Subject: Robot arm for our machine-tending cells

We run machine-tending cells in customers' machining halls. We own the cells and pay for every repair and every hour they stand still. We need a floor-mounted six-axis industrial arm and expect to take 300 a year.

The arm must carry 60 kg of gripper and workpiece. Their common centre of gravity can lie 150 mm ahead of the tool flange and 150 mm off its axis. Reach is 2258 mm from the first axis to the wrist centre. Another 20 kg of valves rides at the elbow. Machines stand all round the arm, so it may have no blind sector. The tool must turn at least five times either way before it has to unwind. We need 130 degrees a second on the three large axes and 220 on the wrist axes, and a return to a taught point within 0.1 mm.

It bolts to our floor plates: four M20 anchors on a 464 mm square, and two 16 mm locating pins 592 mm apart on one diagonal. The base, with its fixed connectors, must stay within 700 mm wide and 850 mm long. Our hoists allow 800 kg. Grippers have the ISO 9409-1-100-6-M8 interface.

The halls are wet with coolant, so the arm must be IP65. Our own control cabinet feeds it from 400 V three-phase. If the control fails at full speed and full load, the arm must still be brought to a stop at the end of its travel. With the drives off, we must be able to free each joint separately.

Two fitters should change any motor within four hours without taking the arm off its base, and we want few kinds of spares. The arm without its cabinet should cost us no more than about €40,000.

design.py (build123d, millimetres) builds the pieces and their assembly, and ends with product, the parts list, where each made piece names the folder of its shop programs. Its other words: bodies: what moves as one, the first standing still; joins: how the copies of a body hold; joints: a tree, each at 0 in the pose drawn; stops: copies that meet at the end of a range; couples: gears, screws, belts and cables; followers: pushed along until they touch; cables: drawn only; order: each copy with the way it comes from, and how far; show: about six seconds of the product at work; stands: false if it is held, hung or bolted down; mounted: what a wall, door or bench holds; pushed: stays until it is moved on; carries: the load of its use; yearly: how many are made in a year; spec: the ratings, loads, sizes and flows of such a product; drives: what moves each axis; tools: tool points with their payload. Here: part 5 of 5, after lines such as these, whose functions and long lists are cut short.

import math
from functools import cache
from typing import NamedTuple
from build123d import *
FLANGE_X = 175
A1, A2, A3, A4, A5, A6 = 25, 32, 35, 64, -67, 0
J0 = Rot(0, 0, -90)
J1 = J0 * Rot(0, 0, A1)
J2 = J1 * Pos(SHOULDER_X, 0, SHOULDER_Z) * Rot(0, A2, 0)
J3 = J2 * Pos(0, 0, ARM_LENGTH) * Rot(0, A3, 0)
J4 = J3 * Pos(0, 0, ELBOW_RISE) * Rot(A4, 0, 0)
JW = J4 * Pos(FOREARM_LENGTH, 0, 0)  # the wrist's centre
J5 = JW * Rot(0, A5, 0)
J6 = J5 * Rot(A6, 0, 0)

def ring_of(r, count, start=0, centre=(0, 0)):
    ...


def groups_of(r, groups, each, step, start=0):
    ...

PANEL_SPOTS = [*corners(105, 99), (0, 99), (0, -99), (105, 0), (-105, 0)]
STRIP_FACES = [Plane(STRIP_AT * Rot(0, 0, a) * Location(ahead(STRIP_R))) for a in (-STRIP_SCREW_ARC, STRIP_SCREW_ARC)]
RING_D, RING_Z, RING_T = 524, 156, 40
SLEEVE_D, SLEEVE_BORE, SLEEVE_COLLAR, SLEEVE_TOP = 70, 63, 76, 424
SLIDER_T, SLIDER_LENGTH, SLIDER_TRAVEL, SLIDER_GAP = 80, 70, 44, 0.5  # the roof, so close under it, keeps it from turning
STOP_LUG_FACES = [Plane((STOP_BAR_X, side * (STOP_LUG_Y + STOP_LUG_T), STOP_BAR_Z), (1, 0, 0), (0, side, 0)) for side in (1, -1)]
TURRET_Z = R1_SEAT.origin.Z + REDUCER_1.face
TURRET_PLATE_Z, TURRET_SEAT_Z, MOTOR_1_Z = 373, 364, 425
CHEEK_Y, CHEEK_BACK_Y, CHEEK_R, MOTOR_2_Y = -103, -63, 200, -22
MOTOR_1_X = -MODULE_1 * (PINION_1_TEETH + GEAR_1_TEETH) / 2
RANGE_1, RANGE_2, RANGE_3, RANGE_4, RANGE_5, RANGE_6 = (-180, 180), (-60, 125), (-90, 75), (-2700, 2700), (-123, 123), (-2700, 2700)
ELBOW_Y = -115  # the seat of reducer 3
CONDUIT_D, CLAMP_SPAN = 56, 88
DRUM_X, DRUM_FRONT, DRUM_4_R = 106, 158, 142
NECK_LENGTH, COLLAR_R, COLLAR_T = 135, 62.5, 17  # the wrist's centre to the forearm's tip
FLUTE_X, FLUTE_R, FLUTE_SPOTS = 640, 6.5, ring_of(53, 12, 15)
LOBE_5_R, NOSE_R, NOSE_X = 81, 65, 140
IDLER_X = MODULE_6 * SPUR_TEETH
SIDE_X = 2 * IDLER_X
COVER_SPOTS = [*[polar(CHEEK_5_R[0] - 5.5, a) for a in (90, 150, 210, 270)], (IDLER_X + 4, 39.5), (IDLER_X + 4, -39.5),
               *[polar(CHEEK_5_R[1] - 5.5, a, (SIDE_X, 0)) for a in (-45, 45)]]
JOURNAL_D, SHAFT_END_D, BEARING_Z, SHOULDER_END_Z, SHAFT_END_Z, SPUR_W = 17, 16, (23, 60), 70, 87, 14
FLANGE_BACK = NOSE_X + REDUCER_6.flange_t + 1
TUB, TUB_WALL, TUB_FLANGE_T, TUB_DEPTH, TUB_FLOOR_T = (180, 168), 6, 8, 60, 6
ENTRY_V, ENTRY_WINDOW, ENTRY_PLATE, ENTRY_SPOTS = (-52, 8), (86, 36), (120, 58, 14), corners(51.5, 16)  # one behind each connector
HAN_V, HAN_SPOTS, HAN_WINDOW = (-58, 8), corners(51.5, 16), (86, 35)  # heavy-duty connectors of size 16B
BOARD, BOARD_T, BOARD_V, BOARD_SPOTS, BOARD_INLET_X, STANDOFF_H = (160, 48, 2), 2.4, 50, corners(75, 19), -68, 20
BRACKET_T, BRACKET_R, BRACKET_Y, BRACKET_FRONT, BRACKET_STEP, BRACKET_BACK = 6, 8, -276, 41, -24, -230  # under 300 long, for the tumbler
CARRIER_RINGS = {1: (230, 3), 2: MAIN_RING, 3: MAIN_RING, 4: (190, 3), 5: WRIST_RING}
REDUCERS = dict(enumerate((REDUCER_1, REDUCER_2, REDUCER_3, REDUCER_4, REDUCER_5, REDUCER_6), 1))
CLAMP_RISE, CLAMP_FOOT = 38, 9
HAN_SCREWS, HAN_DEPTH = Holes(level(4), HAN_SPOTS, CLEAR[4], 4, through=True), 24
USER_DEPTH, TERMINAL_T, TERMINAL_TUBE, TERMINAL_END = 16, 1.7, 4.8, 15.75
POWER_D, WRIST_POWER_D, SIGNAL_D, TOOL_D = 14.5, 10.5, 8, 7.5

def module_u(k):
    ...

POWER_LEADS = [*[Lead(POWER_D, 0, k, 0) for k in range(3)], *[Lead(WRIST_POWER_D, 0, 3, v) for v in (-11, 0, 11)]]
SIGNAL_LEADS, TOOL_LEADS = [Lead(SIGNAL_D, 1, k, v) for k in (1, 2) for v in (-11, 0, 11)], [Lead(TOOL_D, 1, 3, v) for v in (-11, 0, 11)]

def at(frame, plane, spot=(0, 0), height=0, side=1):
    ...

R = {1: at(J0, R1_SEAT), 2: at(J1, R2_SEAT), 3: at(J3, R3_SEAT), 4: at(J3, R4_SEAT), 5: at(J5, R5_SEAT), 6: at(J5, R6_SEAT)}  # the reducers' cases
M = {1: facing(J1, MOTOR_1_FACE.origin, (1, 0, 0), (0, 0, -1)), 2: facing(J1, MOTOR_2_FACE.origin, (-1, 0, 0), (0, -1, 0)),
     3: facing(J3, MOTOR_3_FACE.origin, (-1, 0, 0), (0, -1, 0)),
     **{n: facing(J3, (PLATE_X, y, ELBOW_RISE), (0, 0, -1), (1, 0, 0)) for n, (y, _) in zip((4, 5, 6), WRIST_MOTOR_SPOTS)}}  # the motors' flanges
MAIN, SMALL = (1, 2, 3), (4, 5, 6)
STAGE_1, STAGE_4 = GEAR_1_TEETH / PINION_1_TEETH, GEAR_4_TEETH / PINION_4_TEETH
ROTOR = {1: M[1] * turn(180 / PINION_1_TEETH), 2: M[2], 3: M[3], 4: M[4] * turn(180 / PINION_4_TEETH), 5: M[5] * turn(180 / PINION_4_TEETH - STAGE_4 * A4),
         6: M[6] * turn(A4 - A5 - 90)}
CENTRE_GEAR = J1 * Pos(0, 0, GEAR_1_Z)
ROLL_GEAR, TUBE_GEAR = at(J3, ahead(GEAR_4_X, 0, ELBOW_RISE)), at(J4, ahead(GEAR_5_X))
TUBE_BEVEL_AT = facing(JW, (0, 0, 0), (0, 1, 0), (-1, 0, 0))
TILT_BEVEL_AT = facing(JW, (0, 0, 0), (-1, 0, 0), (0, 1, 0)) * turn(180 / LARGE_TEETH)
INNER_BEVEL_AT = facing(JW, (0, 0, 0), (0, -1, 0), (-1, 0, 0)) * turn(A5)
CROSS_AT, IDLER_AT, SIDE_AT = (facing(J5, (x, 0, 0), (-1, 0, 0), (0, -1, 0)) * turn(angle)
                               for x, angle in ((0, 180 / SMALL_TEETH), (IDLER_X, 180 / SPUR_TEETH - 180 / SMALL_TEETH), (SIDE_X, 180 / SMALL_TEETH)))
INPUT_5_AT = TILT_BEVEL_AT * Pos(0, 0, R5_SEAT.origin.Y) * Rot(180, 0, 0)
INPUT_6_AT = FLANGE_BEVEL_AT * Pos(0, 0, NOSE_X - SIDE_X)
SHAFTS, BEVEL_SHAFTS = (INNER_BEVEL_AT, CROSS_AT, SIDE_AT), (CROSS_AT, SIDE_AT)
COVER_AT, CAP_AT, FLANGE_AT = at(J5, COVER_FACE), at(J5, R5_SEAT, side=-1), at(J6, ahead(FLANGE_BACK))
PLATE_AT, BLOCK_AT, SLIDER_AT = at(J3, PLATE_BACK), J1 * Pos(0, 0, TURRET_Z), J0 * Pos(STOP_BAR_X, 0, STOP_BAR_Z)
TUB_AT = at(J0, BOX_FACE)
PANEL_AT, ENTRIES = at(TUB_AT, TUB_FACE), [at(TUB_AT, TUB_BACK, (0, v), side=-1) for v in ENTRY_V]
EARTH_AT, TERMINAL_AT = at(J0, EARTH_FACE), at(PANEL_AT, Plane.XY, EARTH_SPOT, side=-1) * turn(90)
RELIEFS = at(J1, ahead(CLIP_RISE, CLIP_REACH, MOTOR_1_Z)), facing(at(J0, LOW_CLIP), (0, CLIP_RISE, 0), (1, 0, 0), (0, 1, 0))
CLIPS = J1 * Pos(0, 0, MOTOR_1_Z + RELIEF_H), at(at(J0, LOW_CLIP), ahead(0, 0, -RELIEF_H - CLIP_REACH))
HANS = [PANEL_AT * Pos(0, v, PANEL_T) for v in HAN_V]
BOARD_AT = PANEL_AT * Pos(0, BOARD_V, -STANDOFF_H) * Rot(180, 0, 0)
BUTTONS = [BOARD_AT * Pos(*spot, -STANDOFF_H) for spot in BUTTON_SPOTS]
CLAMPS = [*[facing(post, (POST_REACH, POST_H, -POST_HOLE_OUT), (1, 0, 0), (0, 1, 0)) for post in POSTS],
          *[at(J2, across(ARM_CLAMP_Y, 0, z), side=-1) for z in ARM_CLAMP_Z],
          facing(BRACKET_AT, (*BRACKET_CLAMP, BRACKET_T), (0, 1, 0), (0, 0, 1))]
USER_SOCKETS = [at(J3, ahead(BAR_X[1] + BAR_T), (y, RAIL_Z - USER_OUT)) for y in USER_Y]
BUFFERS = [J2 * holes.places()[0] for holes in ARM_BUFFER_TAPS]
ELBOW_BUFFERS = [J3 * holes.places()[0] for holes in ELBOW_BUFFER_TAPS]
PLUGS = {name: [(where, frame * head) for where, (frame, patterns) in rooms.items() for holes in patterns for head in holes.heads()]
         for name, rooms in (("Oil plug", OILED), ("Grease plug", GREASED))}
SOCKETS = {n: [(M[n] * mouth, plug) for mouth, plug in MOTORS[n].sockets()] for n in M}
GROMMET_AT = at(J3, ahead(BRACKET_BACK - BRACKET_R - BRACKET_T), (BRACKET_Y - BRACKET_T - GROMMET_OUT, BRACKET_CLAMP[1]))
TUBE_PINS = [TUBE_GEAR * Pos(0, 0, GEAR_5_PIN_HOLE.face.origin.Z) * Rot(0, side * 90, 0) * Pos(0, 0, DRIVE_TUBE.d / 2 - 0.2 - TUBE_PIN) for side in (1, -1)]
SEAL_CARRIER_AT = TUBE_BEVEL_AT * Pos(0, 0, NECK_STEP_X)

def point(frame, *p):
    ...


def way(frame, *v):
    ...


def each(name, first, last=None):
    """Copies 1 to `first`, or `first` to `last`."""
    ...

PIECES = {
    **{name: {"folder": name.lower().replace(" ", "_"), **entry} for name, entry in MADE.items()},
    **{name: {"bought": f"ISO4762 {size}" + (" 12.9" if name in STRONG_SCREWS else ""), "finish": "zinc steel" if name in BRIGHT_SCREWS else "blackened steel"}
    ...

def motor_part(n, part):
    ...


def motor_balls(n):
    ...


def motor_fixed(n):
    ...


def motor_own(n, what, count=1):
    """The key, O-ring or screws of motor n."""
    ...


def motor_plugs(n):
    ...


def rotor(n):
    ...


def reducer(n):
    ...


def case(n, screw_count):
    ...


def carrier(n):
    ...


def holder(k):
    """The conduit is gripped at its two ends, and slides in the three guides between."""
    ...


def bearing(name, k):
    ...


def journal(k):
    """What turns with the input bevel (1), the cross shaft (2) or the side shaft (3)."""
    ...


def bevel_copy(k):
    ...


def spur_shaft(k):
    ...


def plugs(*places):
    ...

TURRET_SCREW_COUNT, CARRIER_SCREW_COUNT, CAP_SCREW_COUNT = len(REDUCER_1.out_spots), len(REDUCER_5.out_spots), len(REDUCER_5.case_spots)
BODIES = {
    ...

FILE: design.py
    "rotor 4": [*rotor(4), "Wrist pinion-1", "End washer-1", "Wrist pinion screw-1"],
    "forearm": ["Forearm-1", *carrier(4), "Forearm dowel-1", *each("Forearm screw", 20), "Wrist body-1", "Neck O-ring-1", *plugs("forearm", "wrist"),
                "Seal carrier-1", "Seal carrier O-ring-1", "Neck seal-1",
                *each("Wrist screw", 12), "Wrist dowel-1", *each("Neck bearing outer ring", 2), "Outer spacer-1", "Neck shim-1",
                "Bearing sleeve-1", *each("Sleeve screw", 6), *each("Shaft bearing outer ring", 3, 4), "Tilt bearing inner ring-1", *carrier(5),
                "Tilt dowel-1", *each("Carrier screw", CARRIER_SCREW_COUNT)],
    "tube": ["Drive tube-1", "Tube gear-1", "Tube bevel-1", "Hub key-1", *each("Tube pin", 2), *each("Gear bearing inner ring", 2), *each("Neck bearing inner ring", 2),
             "Inner spacer-1", *each("Hub shim", 2), "Hub circlip-1", *each("Shaft bearing outer ring", 2), "Shaft seal-1"],
    "balls 5": motor_balls(5)[:1],
    "rotor 5": [*rotor(5), "Wrist pinion-2", "End washer-2", "Wrist pinion screw-2"],
    "tilt bevel": ["Tilt bevel-1", "Reducer 5 input-1", "Tilt bevel key-1", "Tilt bevel shim-1", "End washer-3", "Tilt bevel screw-1"],
    "wrist": ["Tilt housing-1", "Tilt bearing outer ring-1", "Tilt seal-1", *case(5, 0), "Reducer 5 O-ring-2", *plugs("tilt", "cover", "cap"),
              *each("Cover dowel", 2), "Wrist cap-1", *each("Cap screw", CAP_SCREW_COUNT), "Gear cover-1", *each("Cover screw", len(COVER_SPOTS)), "Idler pin-1",
              "Bearing sleeve-2", *each("Sleeve screw", 7, 12), *each("Shaft bearing outer ring", 5, 6), *case(6, 10)],
    "balls 6": motor_balls(6)[:1],
    "rotor 6": [*rotor(6), "Inner shaft-1", "Shaft pin-1", "Input bevel-1", *journal(1), "Seal track-1"],
    "cross shaft": spur_shaft(1),
    "idler": ["Idler gear-1", "Needle bearing-1"],
    "side shaft": spur_shaft(2),
    "flange bevel": ["Flange bevel-1", "Reducer 6 input-1", "Flange bevel key-1", "Flange bevel shim-1", "Flange bevel washer-1", "Flange bevel screw-1"],
    "flange": ["Tool flange-1", "Reducer 6 carrier-1", "Flange dowel-1", *each("Flange screw", 12)],
}
X, Y, Z = (1, 0, 0), (0, 1, 0), (0, 0, 1)


def hinge(name, on, moves, frame, axis, limits=None, pose=0):
    return {"name": name, "type": "hinge", "on": on, "moves": moves, "at": point(frame, 0, 0, 0), "axis": way(frame, *axis),
            **({"range": [v - pose for v in limits]} if limits else {})}


def spinning(body, on, frame, axis):
    return hinge(body, on, body, frame, axis)


def couple(follows, drive, ratio, *between, unit=False):
    return {"follows": follows, "drive": drive, "ratio": ratio, "between": list(between), **({"unit": True} if unit else {})}


def reduces(follows, n, sign, output="carrier"):
    return couple(follows, f"axis {n}", sign * REDUCERS[n].ratio, f"Reducer {n} input-1", f"Reducer {n} {output}-1", unit=True)


JOINTS = [
    hinge("axis 1", "base", "turret", J1 * Pos(0, 0, TURRET_Z), Z, RANGE_1, A1),
    hinge("axis 2", "turret", "upper arm", J2 * Pos(0, CHEEK_Y, 0), Y, RANGE_2, A2),
    hinge("axis 3", "upper arm", "elbow", J3 * Pos(0, ELBOW_Y, 0), Y, RANGE_3, A3),
    hinge("axis 4", "elbow", "forearm", J4 * Pos(DRUM_FRONT, 0, 0), X, RANGE_4, A4), hinge("axis 5", "forearm", "wrist", J5, Y, RANGE_5, A5),
    hinge("axis 6", "wrist", "flange", J6 * Pos(FLANGE_BACK, 0, 0), X, RANGE_6, A6),
    {**hinge("slider", "base", "slider", SLIDER_AT, Y, (-SLIDER_TRAVEL, SLIDER_TRAVEL)), "type": "slide"},
    spinning("centre gear", "turret", CENTRE_GEAR, Z), spinning("rotor 1", "turret", J1 * Pos(MOTOR_1_X, 0, MOTOR_1_Z), Z),
    spinning("rotor 2", "turret", M[2], Z), spinning("rotor 3", "elbow", M[3], Z),
    spinning("roll gear", "elbow", ROLL_GEAR, Z), spinning("rotor 4", "elbow", M[4], Z), spinning("tube", "forearm", JW * Pos(-NECK_LENGTH, 0, 0), X),
    spinning("tilt bevel", "forearm", TILT_BEVEL_AT, Z),
    # The wrist is coupled: rotor 5 turns with axes 4 and 5, rotor 6 with axes 4, 5 and 6, each in its motor's housing on the elbow.
    spinning("balls 5", "elbow", M[5], Z), spinning("rotor 5", "balls 5", M[5], Z), spinning("balls 6", "forearm", M[6], Z),
    spinning("rotor 6", "balls 6", M[6], Z),
    *[spinning(body, "wrist", J5 * Pos(x, -SHOULDER_END_Z, 0), Y) for body, x in (("cross shaft", 0), ("idler", IDLER_X), ("side shaft", SIDE_X))],
    spinning("flange bevel", "wrist", J5 * Pos(NOSE_X, 0, 0), X),
]
COUPLES = [
    reduces("centre gear", 1, 1), couple("rotor 1", "centre gear", -STAGE_1, "Turret pinion-1", "Centre gear-1"), reduces("rotor 2", 2, -1),
    reduces("rotor 3", 3, 1),
    reduces("roll gear", 4, 1), couple("rotor 4", "roll gear", -STAGE_4, "Wrist pinion-1", "Roll gear-1"),
    reduces("tilt bevel", 5, -1, "case"), couple("tube", "tilt bevel", 1, "Tube bevel-1", "Tilt bevel-1"),
    couple("balls 5", "axis 4", -STAGE_4, "Wrist pinion-2", "Tube gear-1"), couple("rotor 5", "tube", -STAGE_4, "Wrist pinion-2", "Tube gear-1"),
    reduces("flange bevel", 6, 1), couple("side shaft", "flange bevel", 1, "Bevel shaft-2", "Flange bevel-1"),
    couple("idler", "side shaft", -1, "Idler gear-1", "Spur gear-2"), couple("cross shaft", "idler", -1, "Spur gear-1", "Idler gear-1"),
    couple("balls 6", "axis 5", -1, "Input bevel-1", "Bevel shaft-1"), couple("rotor 6", "cross shaft", -1, "Input bevel-1", "Bevel shaft-1"),
]
RATINGS = {1: (2500, 4900, 135), 2: (3650, 7800, 135), 3: (1570, 3900, 135), 4: (260, 650, 265), 5: (240, 600, 250), 6: (120, 240, 340)}  # rated and peak N m, degrees a second
# Motor 6 turns with axis 4 as well as with axis 5
DRIVES = [{"joint": f"axis {n}", "by": [motor_part(n, "stator"), motor_part(n, "rotor")], "rated": rated, "peak": peak, "speed": speed, "brake": True,
           **({"with": f"axis {n - 1}"} if n > 4 else {})} for n, (rated, peak, speed) in RATINGS.items()]
JOINS = [[a, b, "press"] for a, b in (
    ("Ring dowel-1", "Base-1"), ("Cable sleeve-1", "Base ring-1"), *[(f"Carrier dowel-{n}", f"Reducer {n} carrier-1") for n in MAIN],
    ("Plate dowel-1", "Elbow housing-1"), ("Plate dowel-2", "Elbow housing-1"), ("Forearm dowel-1", "Forearm-1"), ("Wrist dowel-1", "Wrist body-1"),
    ("Tilt dowel-1", "Reducer 5 carrier-1"), ("Flange dowel-1", "Reducer 6 carrier-1"),
    ("Cover dowel-1", "Tilt housing-1"), ("Cover dowel-2", "Tilt housing-1"), ("Sleeve seal-1", "Turret-1"), ("Tilt seal-1", "Tilt housing-1"),
    ("Gear seal-1", "Roll gear-1"), ("Plate seal-1", "Motor plate-1"), ("Neck seal-1", "Seal carrier-1"), ("Shaft seal-1", "Tube bevel-1"),
    ("Seal track-1", "Input bevel-1"),
    ("Tilt bearing inner ring-1", "Bearing sleeve-1"), ("Needle bearing-1", "Idler gear-1"), ("Idler pin-1", "Gear cover-1"),
    ("Gear bearing outer ring-1", "Motor plate-1"), ("Gear bearing inner ring-1", "Tube gear-1"), ("Gear bearing inner ring-2", "Tube gear-1"),
    *[rotor(n)[::-1] for n in M], ("Tilt bevel key-1", "Reducer 5 input-1"), ("Flange bevel key-1", "Reducer 6 input-1"),
    ("Hub key-1", "Tube bevel-1"), *[(f"Shaft key-{k}", f"Bevel shaft-{k}") for k in (1, 2)], ("Shaft bearing outer ring-1", "Tube bevel-1"),
    *[(ring, bevel_copy(k)) for k in (1, 2, 3) for ring in each("Shaft bearing inner ring", 2 * k - 1, 2 * k)],
    ("Drive tube-1", "Tube gear-1"), *[(pin, hub) for pin in each("Tube pin", 2) for hub in ("Drive tube-1", "Tube gear-1")],
    ("Inner shaft-1", "Input bevel-1"), ("Shaft pin-1", "Inner shaft-1"), ("Shaft pin-1", "Input bevel-1"),
    *[(pin, "Turret-1") for pin in each("Block dowel", 2)], *[(liner, "Cable sleeve-1") for liner in each("Sleeve liner", 2)])]
JOINS += [["Grommet-1", "Elbow bracket-1", "snap"], *[[button, "Brake board-1", "solder"] for button in each("Release button", len(BUTTONS))],
          *[[cartridge, "Base-1", "glue"] for cartridge in each("Crash cartridge", 2)]]


def put(copies, frame=None, direction=Z, travel=60):
    copies = [copies] if isinstance(copies, str) else copies
    return {"put": copies, **({"from": way(frame, *direction), "travel": travel} if frame else {})}


def group(name, *steps):
    return {"group": name, "steps": list(steps)}


BACK, RIGHT, BELOW = (-1, 0, 0), (0, -1, 0), (0, 0, -1)


def motor_group(n, *more):
    parts = [*dict.fromkeys([*motor_fixed(n), *motor_balls(n), motor_part(n, "rotor")])]
    return group(f"motor {n}", put(parts), put(motor_own(n, "O-ring"), M[n], Z, 70), put(motor_own(n, "key"), ROTOR[n], X, 20),
                 *[put(copy, M[n], Z, 130) for copy in more])


def motor_fitted(n):
    """A motor is turned a little on its way in, until its teeth or its key find their mates."""
    return put(f"@motor {n}", M[n], BELOW, 200 if n == 2 else 120), put(motor_own(n, "screw", 4), M[n], BELOW, 40)


def reducer_group(n, *more):
    rings = [put(f"Reducer {n} O-ring-1", R[n], BELOW, 150), *([put(carrier(n)[1], R[n], Z, 80)] if n in CARRIER_RINGS else [])]
    return group(f"reducer {n}", put(reducer(n)[:2 if n in (2, 3) else 3]), *rings, *more)


def plugged(*places):
    return [put(f"{name}-{k}", head, Z, 20) for name, copies in PLUGS.items() for k, (where, head) in enumerate(copies, 1) if where in places]


def buffered(name, places):
    return [put(f"{name}-{k}", where, Z, 20) for k, where in enumerate(places, 1)]


def clip_group(k):
    relief = RELIEFS[k - 1]
    return group(f"cable clip {k}", put(f"Relief angle-{k}"), put(f"Cable clip-{k}", relief, BELOW, 30), put(f"Clip screw-{k}", relief, Z, 30),
                 put(f"Nut-{6 + k}", relief, BELOW, 12))


def shaft_group(k, *more):
    return group(f"bevel shaft {k}", put(bevel_copy(k)),
                 *[put(copies, SHAFTS[k - 1], Z, 190) for copies in (f"Journal shim-{2 * k - 1}", bearing("Shaft", 2 * k - 1), *more)])


def shaft_fitted(k):
    """The front shim sets the bevel's depth, and the rear one takes the play out of its bearings."""
    return [put(f"@bevel shaft {k}", SHAFTS[k - 1], BELOW, 190),
            *[put(copies, SHAFTS[k - 1], Z, 50) for copies in (bearing("Shaft", 2 * k), f"Journal shim-{2 * k}", f"Journal circlip-{k}")]]


def sleeve_group(k):
    return shaft_group(k + 1), group(f"sleeve {k}", put(f"Bearing sleeve-{k}"), *shaft_fitted(k + 1), put(f"Shaft key-{k}", SHAFTS[k], X, 20))


def sleeve_fitted(k):
    return [put(copies, J5, RIGHT, 80) for copies in (f"@sleeve {k}", each("Sleeve screw", 6 * k - 5, 6 * k), f"Spur gear-{k}", f"Spur circlip-{k}")]


def holder_fitted(k, nuts=()):
    frame = CLAMPS[k - 1]
    return put(holder(k)[0], frame, Z, 200 if k in (3, 4) else 40), put(holder(k)[1:], frame, Z, 30), *([put(nuts, frame, BELOW, 12)] if nuts else [])


ORDER = [
    group("sleeve", put("Cable sleeve-1"), put("Sleeve liner-1", J0, BELOW, 40), put("Sleeve liner-2", J0, Z, 40)), clip_group(2),
    group("base ring", put("Base ring-1"), *plugged("ring"), put("@cable clip 2", J0, BELOW), put(each("Angle screw", 3, 4), J0, BELOW, 14)),
    put("Base-1"), put("Ring dowel-1", J0), put("@base ring", J0, Z, 260), put(each("Ring screw", 24), J0), put("@sleeve", J0),
    put(each("Crash cartridge", 2), J0, Z, 100), put("Stop slider-1", J0, Z, 100), put("Stop bar-1", J0, Y, 400),
    *[put(f"Stop {piece}-{k}", at(J0, face), Z, 40) for k, face in enumerate(STOP_LUG_FACES, 1) for piece in ("washer", "screw")],
    put("Earth washer-1", EARTH_AT), put("Earth screw-1", EARTH_AT), put("Zero strip-1", J0, X),
    *[put(f"Strip screw-{k}", at(J0, face), Z, 20) for k, face in enumerate(STRIP_FACES, 1)],
    reducer_group(1, put("Carrier dowel-1", J1), put("Centre gear-1", J1), put(each("Centre gear screw", 6), J1)), put("@reducer 1", J0, Z, 260),
    put(each("Reducer 1 screw", 16), J0, Z, 100),
    group("turret", put("Turret-1"), put(each("Block dowel", 2), J1, BELOW), put("Stop block-1", J1, BELOW), put(each("Block screw", 3), J1, BELOW, 70),
          *plugged("turret")),
    put("@turret", J1, Z, 160), put(each("Turret screw", TURRET_SCREW_COUNT), J1, Z, 100), put("Sleeve seal-1", J1, Z, 20),
    clip_group(1), put("@cable clip 1", J1), put(each("Angle screw", 2), J1),
    motor_group(1, "Turret pinion-1", "Turret pinion washer-1", "Turret pinion screw-1"), *motor_fitted(1),
    reducer_group(2, put("Carrier dowel-2", R[2])), put("@reducer 2", R[2], Z, 120), put(each("Reducer 2 screw", 16), R[2]), *plugged("cheek"),
    motor_group(2, "Reducer 2 input-1", "Input screw-1"), *motor_fitted(2),
    group("upper arm", put("Upper arm-1"), *buffered("Buffer", BUFFERS), *holder_fitted(3), *holder_fitted(4)),
    put("@upper arm", J2, RIGHT, 150), put(each("Shoulder screw", 18), J2, RIGHT),

    group("roll gear", put("Roll gear-1"), put("Gear seal-1", ROLL_GEAR, BELOW, 20)),
    group("forearm", put("Forearm-1"), put("Forearm dowel-1", J4, BACK)),
    reducer_group(4, *[put(copies, R[4], BELOW) for copies in ("Input O-ring-1", "@roll gear", each("Roll gear screw", 6))]),
    reducer_group(3, put("Carrier dowel-3", R[3])),
    group("tube gear", put("Tube gear-1"), put(bearing("Gear", 1), TUBE_GEAR, BELOW, 20), put(bearing("Gear", 2), TUBE_GEAR),
          put("Drive tube-1", TUBE_GEAR), *[put(f"Tube pin-{k}", pin, Z, 12) for k, pin in enumerate(TUBE_PINS, 1)]),
    motor_group(3, "Reducer 3 input-1", "Input screw-2"), motor_group(4), motor_group(5, "Wrist pinion-2", "End washer-2", "Wrist pinion screw-2"), motor_group(6),
    group("wrist drive", put("Motor plate-1"), put("@tube gear", J3, X, 40), put("Plate seal-1", J3, BACK, 20), *motor_fitted(4),
          *[put(copy, J3, X, 110) for copy in ("Wrist pinion-1", "End washer-1", "Wrist pinion screw-1")]),

    shaft_group(1, "Seal track-1"), *sleeve_group(1), *sleeve_group(2),
    group("seal carrier", put("Seal carrier-1"), put("Neck seal-1", SEAL_CARRIER_AT, BELOW, 20), put("Seal carrier O-ring-1", SEAL_CARRIER_AT, Z, 10)),
    group("tube bevel", put("Tube bevel-1"), put("Shaft seal-1", TUBE_BEVEL_AT, BELOW, 30), *shaft_fitted(1),
          *[put(copies, TUBE_BEVEL_AT, Z, 170)
            for copies in ("@seal carrier", "Hub shim-1", bearing("Neck", 1), "Inner spacer-1", "Outer spacer-1", bearing("Neck", 2), "Hub shim-2", "Hub circlip-1")],
          put("Hub key-1", TUBE_BEVEL_AT, X, 20), put("Inner shaft-1", TUBE_BEVEL_AT), put("Shaft pin-1", INNER_BEVEL_AT, X, 30)),
    reducer_group(5, put("Reducer 5 O-ring-2", R[5], Z, 80), put("Tilt dowel-1", R[5]), put("Tilt bevel shim-1", R[5]), put("Tilt bevel key-1", INPUT_5_AT, X, 12),
                  *[put(copy, R[5]) for copy in ("Tilt bevel-1", "End washer-3", "Tilt bevel screw-1")]),
    reducer_group(6, put("Flange dowel-1", R[6]), put("Flange bevel shim-1", R[6], BELOW), put("Flange bevel key-1", INPUT_6_AT, X, 12),
                  *[put(copy, R[6], BELOW) for copy in ("Flange bevel-1", "Flange bevel washer-1", "Flange bevel screw-1")]),
    group("idler", put("Idler gear-1"), put("Needle bearing-1", IDLER_AT, Z, 20)),
    group("gear cover", put("Gear cover-1"), put("@idler", COVER_AT, BELOW, 40), put("Idler pin-1", COVER_AT, BELOW, 40), *plugged("cover")),
    group("wrist", put("Wrist body-1"), put("Wrist dowel-1", JW, BACK), *plugged("wrist"), put("@tube bevel", JW, BACK, 140), put("Neck O-ring-1", JW, BACK, 900),
          put("Tilt housing-1", J5, X, 200), *plugged("tilt"), *sleeve_fitted(1),
          put("Tilt seal-1", J5, RIGHT), put(bearing("Tilt", 1), J5, RIGHT), *sleeve_fitted(2), put(each("Cover dowel", 2), J5, RIGHT),
          put("@gear cover", J5, RIGHT), put(each("Cover screw", len(COVER_SPOTS)), J5, RIGHT),
          put("@reducer 5", J5, Y, 100), put(each("Carrier screw", CARRIER_SCREW_COUNT), J5, Y), put("Wrist cap-1", J5, Y),
          put(each("Cap screw", CAP_SCREW_COUNT), J5, Y), *plugged("cap"),
          put("@reducer 6", J5, X, 70), put(each("Reducer 6 screw", 10), J5, X), put("Tool flange-1", J5, X), put(each("Flange screw", 12), J5, X),
          put("Neck shim-1", JW, BACK, 900)),

    group("lead bar", put("Lead bar-1"), put(["Bus socket-1", *each("Tool socket", 2)], J3, BACK, 30), put(each("Socket nut", 3), J3, X, 30)),
    group("bracket", put("Elbow bracket-1"), put("Grommet-1", J3, BACK, 20), put("Stay-1", J3, X), put(each("Bracket screw", 2), J3, X, 40),
          *holder_fitted(5, each("Nut", 5, 6))),
    group("elbow", put("Elbow housing-1"), put("@reducer 4", J3, X, 200), put(each("Reducer 4 screw", 16), J3, X), put(each("Plate dowel", 2), J3, BACK),
          put("@forearm", J3, X), put(each("Forearm screw", 20), J3, X, 40), put("@wrist drive", J3, BACK, 1000),
          put([*each("Plate screw", 6), *each("Plate screw", 8, 12)], J3, BACK, 300),
          {"put": ["Plate screw-7"], "path": [way(J3, -40, 0, 0), way(J3, 0, -160, 0)]},
          # The drive tube's slot lies in sight in the forearm's mouth, and the inner shaft's in motor 6's seat: each key is turned to its slot by hand.
          put("@wrist", J3, X, 1000),
          *[{"put": [f"Wrist screw-{k}"], "path": [way(JW, -34, 0, 0), way(JW, 0, y / 2, z / 2)]} for k, (y, z) in enumerate(FLUTE_SPOTS, 1)],
          *motor_fitted(5), *motor_fitted(6), put("@reducer 3", R[3], Z, 120), put(each("Reducer 3 screw", 16), R[3]), *motor_fitted(3),
          *buffered("Elbow buffer", ELBOW_BUFFERS), *plugged("gear case", "elbow", "forearm")),
    put("@elbow", J2, Y, 150), put(each("Elbow screw", 15), J2, RIGHT), put(plugs("arm"), J2, RIGHT, 30),

    put("@lead bar", J3), put(each("Bar screw", 2), J3), put("@bracket", J3, RIGHT), put(each("Stay screw", 3), J3, RIGHT, 30),
    put(each("Conduit post", 2), J1, Z, 20), put(each("Post screw", 4), J1, Z, 30), *holder_fitted(1, each("Nut", 2)), *holder_fitted(2, each("Nut", 3, 4)),
    *[put(motor_plugs(n), SOCKETS[n][0][0], Z, 20) for n in M],
    group("panel", put("Connector plate-1"), put(["Bulkhead connector-1", "Signal connector-1"], PANEL_AT), put(each("Connector screw", 8), PANEL_AT),
          *[put([f"Release button-{k}", f"Button cap-{k}"], PANEL_AT) for k in M], put(each("Button nut", len(BUTTONS)), BOARD_AT),
          put(each("Standoff screw", 4), PANEL_AT), put(each("Standoff", 4), BOARD_AT),
          put("Brake board-1", BOARD_AT), put(each("Board screw", 4), BOARD_AT), put("Earth stud-1", PANEL_AT), put("Earth terminal-1", TERMINAL_AT),
          put("Earth nut-1", TERMINAL_AT)),
    # Behind the base, with the service loop drawn out, the loom's modules pass the box's windows and are clipped in; then the drawer is closed and pushed in.
    group("terminal box", put("Terminal box-1"), put("Gasket-1", TUB_AT)),
    group("drawer", put("@panel"), put("@terminal box", TUB_AT, BELOW, 100), put(each("Box screw", 2), PANEL_AT),
          put(["Entry plate-1", "Signal entry plate-1"], ENTRIES[0]), put(each("Entry screw", 8), ENTRIES[0])),
    put("@drawer", TUB_AT, Z, 250), put(each("Panel screw", len(PANEL_SPOTS)), PANEL_AT),
]


# ---------------------------------------------------------------- cables
def station(body, frame, p, heading):
    return body, (frame * Pos(*p)).position, Vector(way(frame, *heading)).normalized()


def cable(d, *stations):
    return {"d": d, "finish": "black rubber", "through": [[body, [round(c, 1) for c in p], [round(c, 3) for c in heading]] for body, p, heading in stations]}


def beside(stations, spot):
    """The way of one cable of a bundle, at `spot` in the bundle's section."""
    side, last = Vector(way(J0, *Y)), Vector(way(J0, *X))
    for body, p, heading in stations:
        side, last = side - (last + heading) * (side.dot(heading) / (1 + last.dot(heading))), heading
        yield body, p + side * spot[0] + heading.cross(side) * spot[1], heading


def held(body, k, heading):
    return station(body, CLAMPS[k - 1], (0, 0, CLAMP_RISE), (0, heading, 0))


def into_plug(body, mouth, plug):
    return station(body, mouth, (0, 0, plug.length), BELOW)


# The conduit is gripped at its two ends only. Its slack lies in a loop behind the turret, and slides through the guides to axes 2 and 3 as they turn.
# It is a corrugated robot hose of polyurethane: at the far ends of these axes it bends to R120, which is eight diameters of its thickest cable.
CONDUIT = [
    station("turret", CLAMPS[0], (0, -30, CLAMP_RISE), Y), held("turret", 1, 1), station("turret", J1, (-440, 302, 540), BACK),
    station("turret", J1, (-635, 105, 545), RIGHT), station("turret", J1, (-465, -130, 545), (0.9, -0.43, 0)), held("turret", 2, 1),
    station("turret", J1, (258, -396, 535), (1, 0.19, 0.05)), station("upper arm", J2, (2, -342, 155), (-0.08, 0.06, 1)), held("upper arm", 3, -1),
    held("upper arm", 4, -1), station("elbow", J3, (1, -345, 97), (-0.24, -0.15, 1)), held("elbow", 5, 1),
    station("elbow", GROMMET_AT, (0, 0, BRACKET_T + 4), BELOW)]
# Between the entry plates and the first clip a service loop gives 300 mm, so the drawer comes out; with its entry plates undone, the box slides back from the fuses.
SERVICE_LOOP = [station("base", J0, (x, y, 88), heading) for x, y, heading in ((-207, 97, Y), (-134, 184, X), (-60, 112, RIGHT), (-95, 56, (-1, -0.5, 0)))]
# From clip to clip the cables lie in a loop of 1.2 m, so axis 1 twists them by 150 degrees a metre.
SLEEVE_WAY = [*SERVICE_LOOP, station("base", CLIPS[1], (0, 0, -10), Z), station("base", CLIPS[1], (0, 0, 10), Z),
              *[station("base", J0, p, heading) for p, heading in (((-90, -140, 80), (0.7, -1, -0.1)), ((50, -190, 62), (1, 0.1, -0.15)), ((200, -52, 42), (-0.2, 1, 0)),
                                                                   ((98, 30, 36), (-1, -0.05, 0.1)), ((0, 0, RING_Z - 12), Z), ((0, 0, 290), Z))],
              station("turret", J1, (0, 0, SLEEVE_TOP), Z), station("turret", CLIPS[0], (0, 0, 10), Z)]
TO_CONDUIT = [station("turret", J1, (20, 75, 535), (0.2, 1, 0.05)), station("turret", J1, (-20, 240, 535), (-0.65, 0.75, 0))]
OUT_OF_CONDUIT = [station("elbow", GROMMET_AT, (0, 0, -4), BELOW)]
POWER_SPOTS, SIGNAL_SPOTS, TOOL_SPOTS = [*ring_of(8.4, 3), *ring_of(15.5, 3, 60)], groups_of(18.6, 3, 2, 52), ring_of(19.4, 3)  # in the bundle's section


def from_panel(lead):
    """From its connector through the terminal box and the entry plate."""
    u, v = lead.entry()
    entry = [station("base", ENTRIES[lead.connector], (u, -v, z), Z) for z in (4 - TUB_FLOOR_T, ENTRY_PLATE[2] + 2)]
    return [station("base", HANS[lead.connector], (module_u(lead.module), lead.v, -HAN_DEPTH), BELOW), *entry]


def to_elbow(lead, spot):
    return [*from_panel(lead), *beside([*SLEEVE_WAY, *TO_CONDUIT, *CONDUIT, *OUT_OF_CONDUIT], spot)]


def motor_cable(n, signal):
    """The power and brake cable of motor n, or its encoder's."""
    lead = (SIGNAL_LEADS if signal else POWER_LEADS)[n - 1]
    spot = (SIGNAL_SPOTS if signal else POWER_SPOTS)[n - 1]
    body = "turret" if n < 3 else "elbow"
    end = into_plug(body, *SOCKETS[n][signal])
    x, y, z = ((J1 if n < 3 else J3).inverse() * Pos(end[1])).position
    if n < 3:
        bow = [((85, 75, z - 6), (1, 0.9, 0.2))] if n == 2 else [((x + 48, y, z - 42), Z)] if signal else [((55, -44, 524), (1, -0.44, -0.14)),
                                                                                                           ((127, -20, 558), (0.23, 1.1, 1))]
        return cable(lead.d, *from_panel(lead), *beside(SLEEVE_WAY, spot), *[station(body, J1, *stop) for stop in bow], end)
    if n == 3:
        loop = [((-378, -235, 200), (-0.15, 1, -0.5)), ((-378, -115, 110), (0.2, 0.8, -0.7)), ((x - 75, y - 70, z), (0.3, 1, 0))]
    else:
        loop = [((-360 - 10 * signal, -248, 195 + 12 * (n - 4)), (-0.1, 1, -0.6))]
        loop += [((-375, -120, z + 10 * (n - 5)), (0, 1, -0.2)), ((x - 55, y - 55, z), Y)] if n > 4 else []
    return cable(lead.d, *to_elbow(lead, spot), *[station(body, J3, *stop) for stop in loop], end)


def tool_line(k):
    return cable(TOOL_D, *to_elbow(TOOL_LEADS[k], TOOL_SPOTS[k]), station("elbow", J3, (-318, 11 * k - 295, 285), (0.05, 1, 0.75)),
                 station("elbow", J3, (-235, 14 * k - 261, 321), (1, 0.4, 0.05)), station("elbow", USER_SOCKETS[k], (0, 0, -USER_DEPTH), Z))


def board_lead(d, x, connector, by):
    """From the first module of a connector to the board's plug at x, passing the cables at u = `by`."""
    u, v = module_u(0), HAN_V[connector] + 12
    return cable(d, station("base", HANS[connector], (u, 12, -HAN_DEPTH), BELOW),
                 station("base", PANEL_AT, (by, (v + BOARD_V) / 2, -54), (x - u, BOARD_V - v, -11)), station("base", BOARD_AT, (x, 0, 12), BELOW))


EARTH_LEAD = cable(4, station("base", TERMINAL_AT, (TERMINAL_END, 0, TERMINAL_TUBE / 2), X), station("base", PANEL_AT, (74, -60, -20), BELOW),
                   station("base", PANEL_AT, (55, -60, -38), BACK), station("base", HANS[0], (35, 0, 6 - HAN_DEPTH), Z))

# Supply: the controller stands in its own cabinet, with the drivers, their fuses and the stop circuit; its cables end at the two connectors on the panel.
#   The cables are torsion-rated, for 90 C, and come as a tested loom with plugs, tool sockets and connector modules on. The loom is let down through the
#     sleeve from the turret, module by module: no plug passes it, and the last module, 34 x 14.2, finds two fifths of the liners' bore filled.
#     The entry plates, the clips, the conduit, its holders and the grommet are split, and close round the loom.
#   600 V DC bus, from 3 x 400 V: six servo drivers, each with an overload guard on its motor's current and thermistor.
#     Those of axes 1 to 3 also limit their axis to 135 degrees a second and to its peak torque by themselves, which spares the stops if the control fails.
#     Bulkhead connector (70 A a pin) -> cables 4 x 4 mm2 (21 A in the bundle) -> motors 1 to 3, 19 A rated, 56 A peak;
#     cables 4 x 1 mm2 -> motors 4 to 6, 4 A rated, 12 A peak. Each has a pair of 0.5 mm2 for its brake, and the earth core for its housing.
#   Earth: bulkhead connector -> a lead of 4 mm2 -> the panel's stud. The base has its own screw for the cell's bonding strap.
#   24 V, 4.2 A, switched by the cabinet's brake relay: signal connector -> brake board -> the brake pairs, 0.9 A for motors 1 to 3 and 0.5 A for 4 to 6.
#     The stop button has the drivers brake the arm, then cuts them and this rail (stop category 1), and the springs set the brakes.
#     Each brake has a blocking diode, a fuse and a 36 V suppressor, against which its current dies at once. The cabinet watches the rail's current,
#     and stops the arm if one brake draws none. The board's six outputs are drawn as one lead
#   24 V, 1 A, release rail, by a key switch while the drivers are off, or from a battery: signal connector -> six buttons, each of which frees one brake.
#   10 V, 0.1 A each, from the drivers' encoder inputs: signal connector -> six shielded cables -> encoder and winding thermistor of each motor.
#   24 V, 2 A, field bus and signals for the tool: signal connector -> three lines -> the tool sockets on the elbow.
CABLES = [cable(CONDUIT_D, *CONDUIT), *[motor_cable(n, signal) for n in M for signal in (0, 1)], *[tool_line(k) for k in range(3)],
          board_lead(5, BOARD_INLET_X, 1, -45), board_lead(6, 0, 0, -22), EARTH_LEAD]

product = {
    "name": "Six-axis industrial arm, 60 kg",
    "yearly": 300,
    "pieces": PIECES,
    "bodies": BODIES,
    "joins": JOINS,
    "joints": JOINTS,
    "couples": COUPLES,
    "followers": [{"joint": "slider", "between": ["Stop slider-1", "Stop block-1"], "pushed": True}],
    "stops": [{"joint": "slider", "at": side * SLIDER_TRAVEL, "between": ["Stop slider-1", f"Crash cartridge-{k}"]} for side, k in ((1, 1), (-1, 2))],
    "drives": DRIVES,
    "tools": [{"on": "Tool flange-1", "at": point(J6, FLANGE_X, 0, 0), "payload_kg": 60}],
    "carries": [{"on": ["Elbow housing-1"], "newtons": 200}],
    "cables": CABLES,
    "order": ORDER,
    "show": [
        {"move": {"axis 2": -30, "axis 3": -30, "axis 4": -A4, "axis 5": 67}, "seconds": 1.2},
        {"move": {"axis 1": -75, "axis 2": 12, "axis 3": -18, "axis 5": 96}, "seconds": 1.2},
        {"move": {"axis 2": -22, "axis 3": -40, "axis 5": 140, "axis 6": 90}, "seconds": 0.9},
        {"move": {"axis 1": 45, "axis 2": 14, "axis 3": -22, "axis 5": 98, "axis 6": 270}, "seconds": 1.8},
        {"move": {f"axis {n}": 0 for n in M}, "seconds": 1.4},
    ],
    "stands": False,
    "mounted": ["Base-1"],
    "spec": {"grams": 645000, "volts": 400, "ip": 65, "mates": [["Tool flange-1", "PCD 100"]]},
}
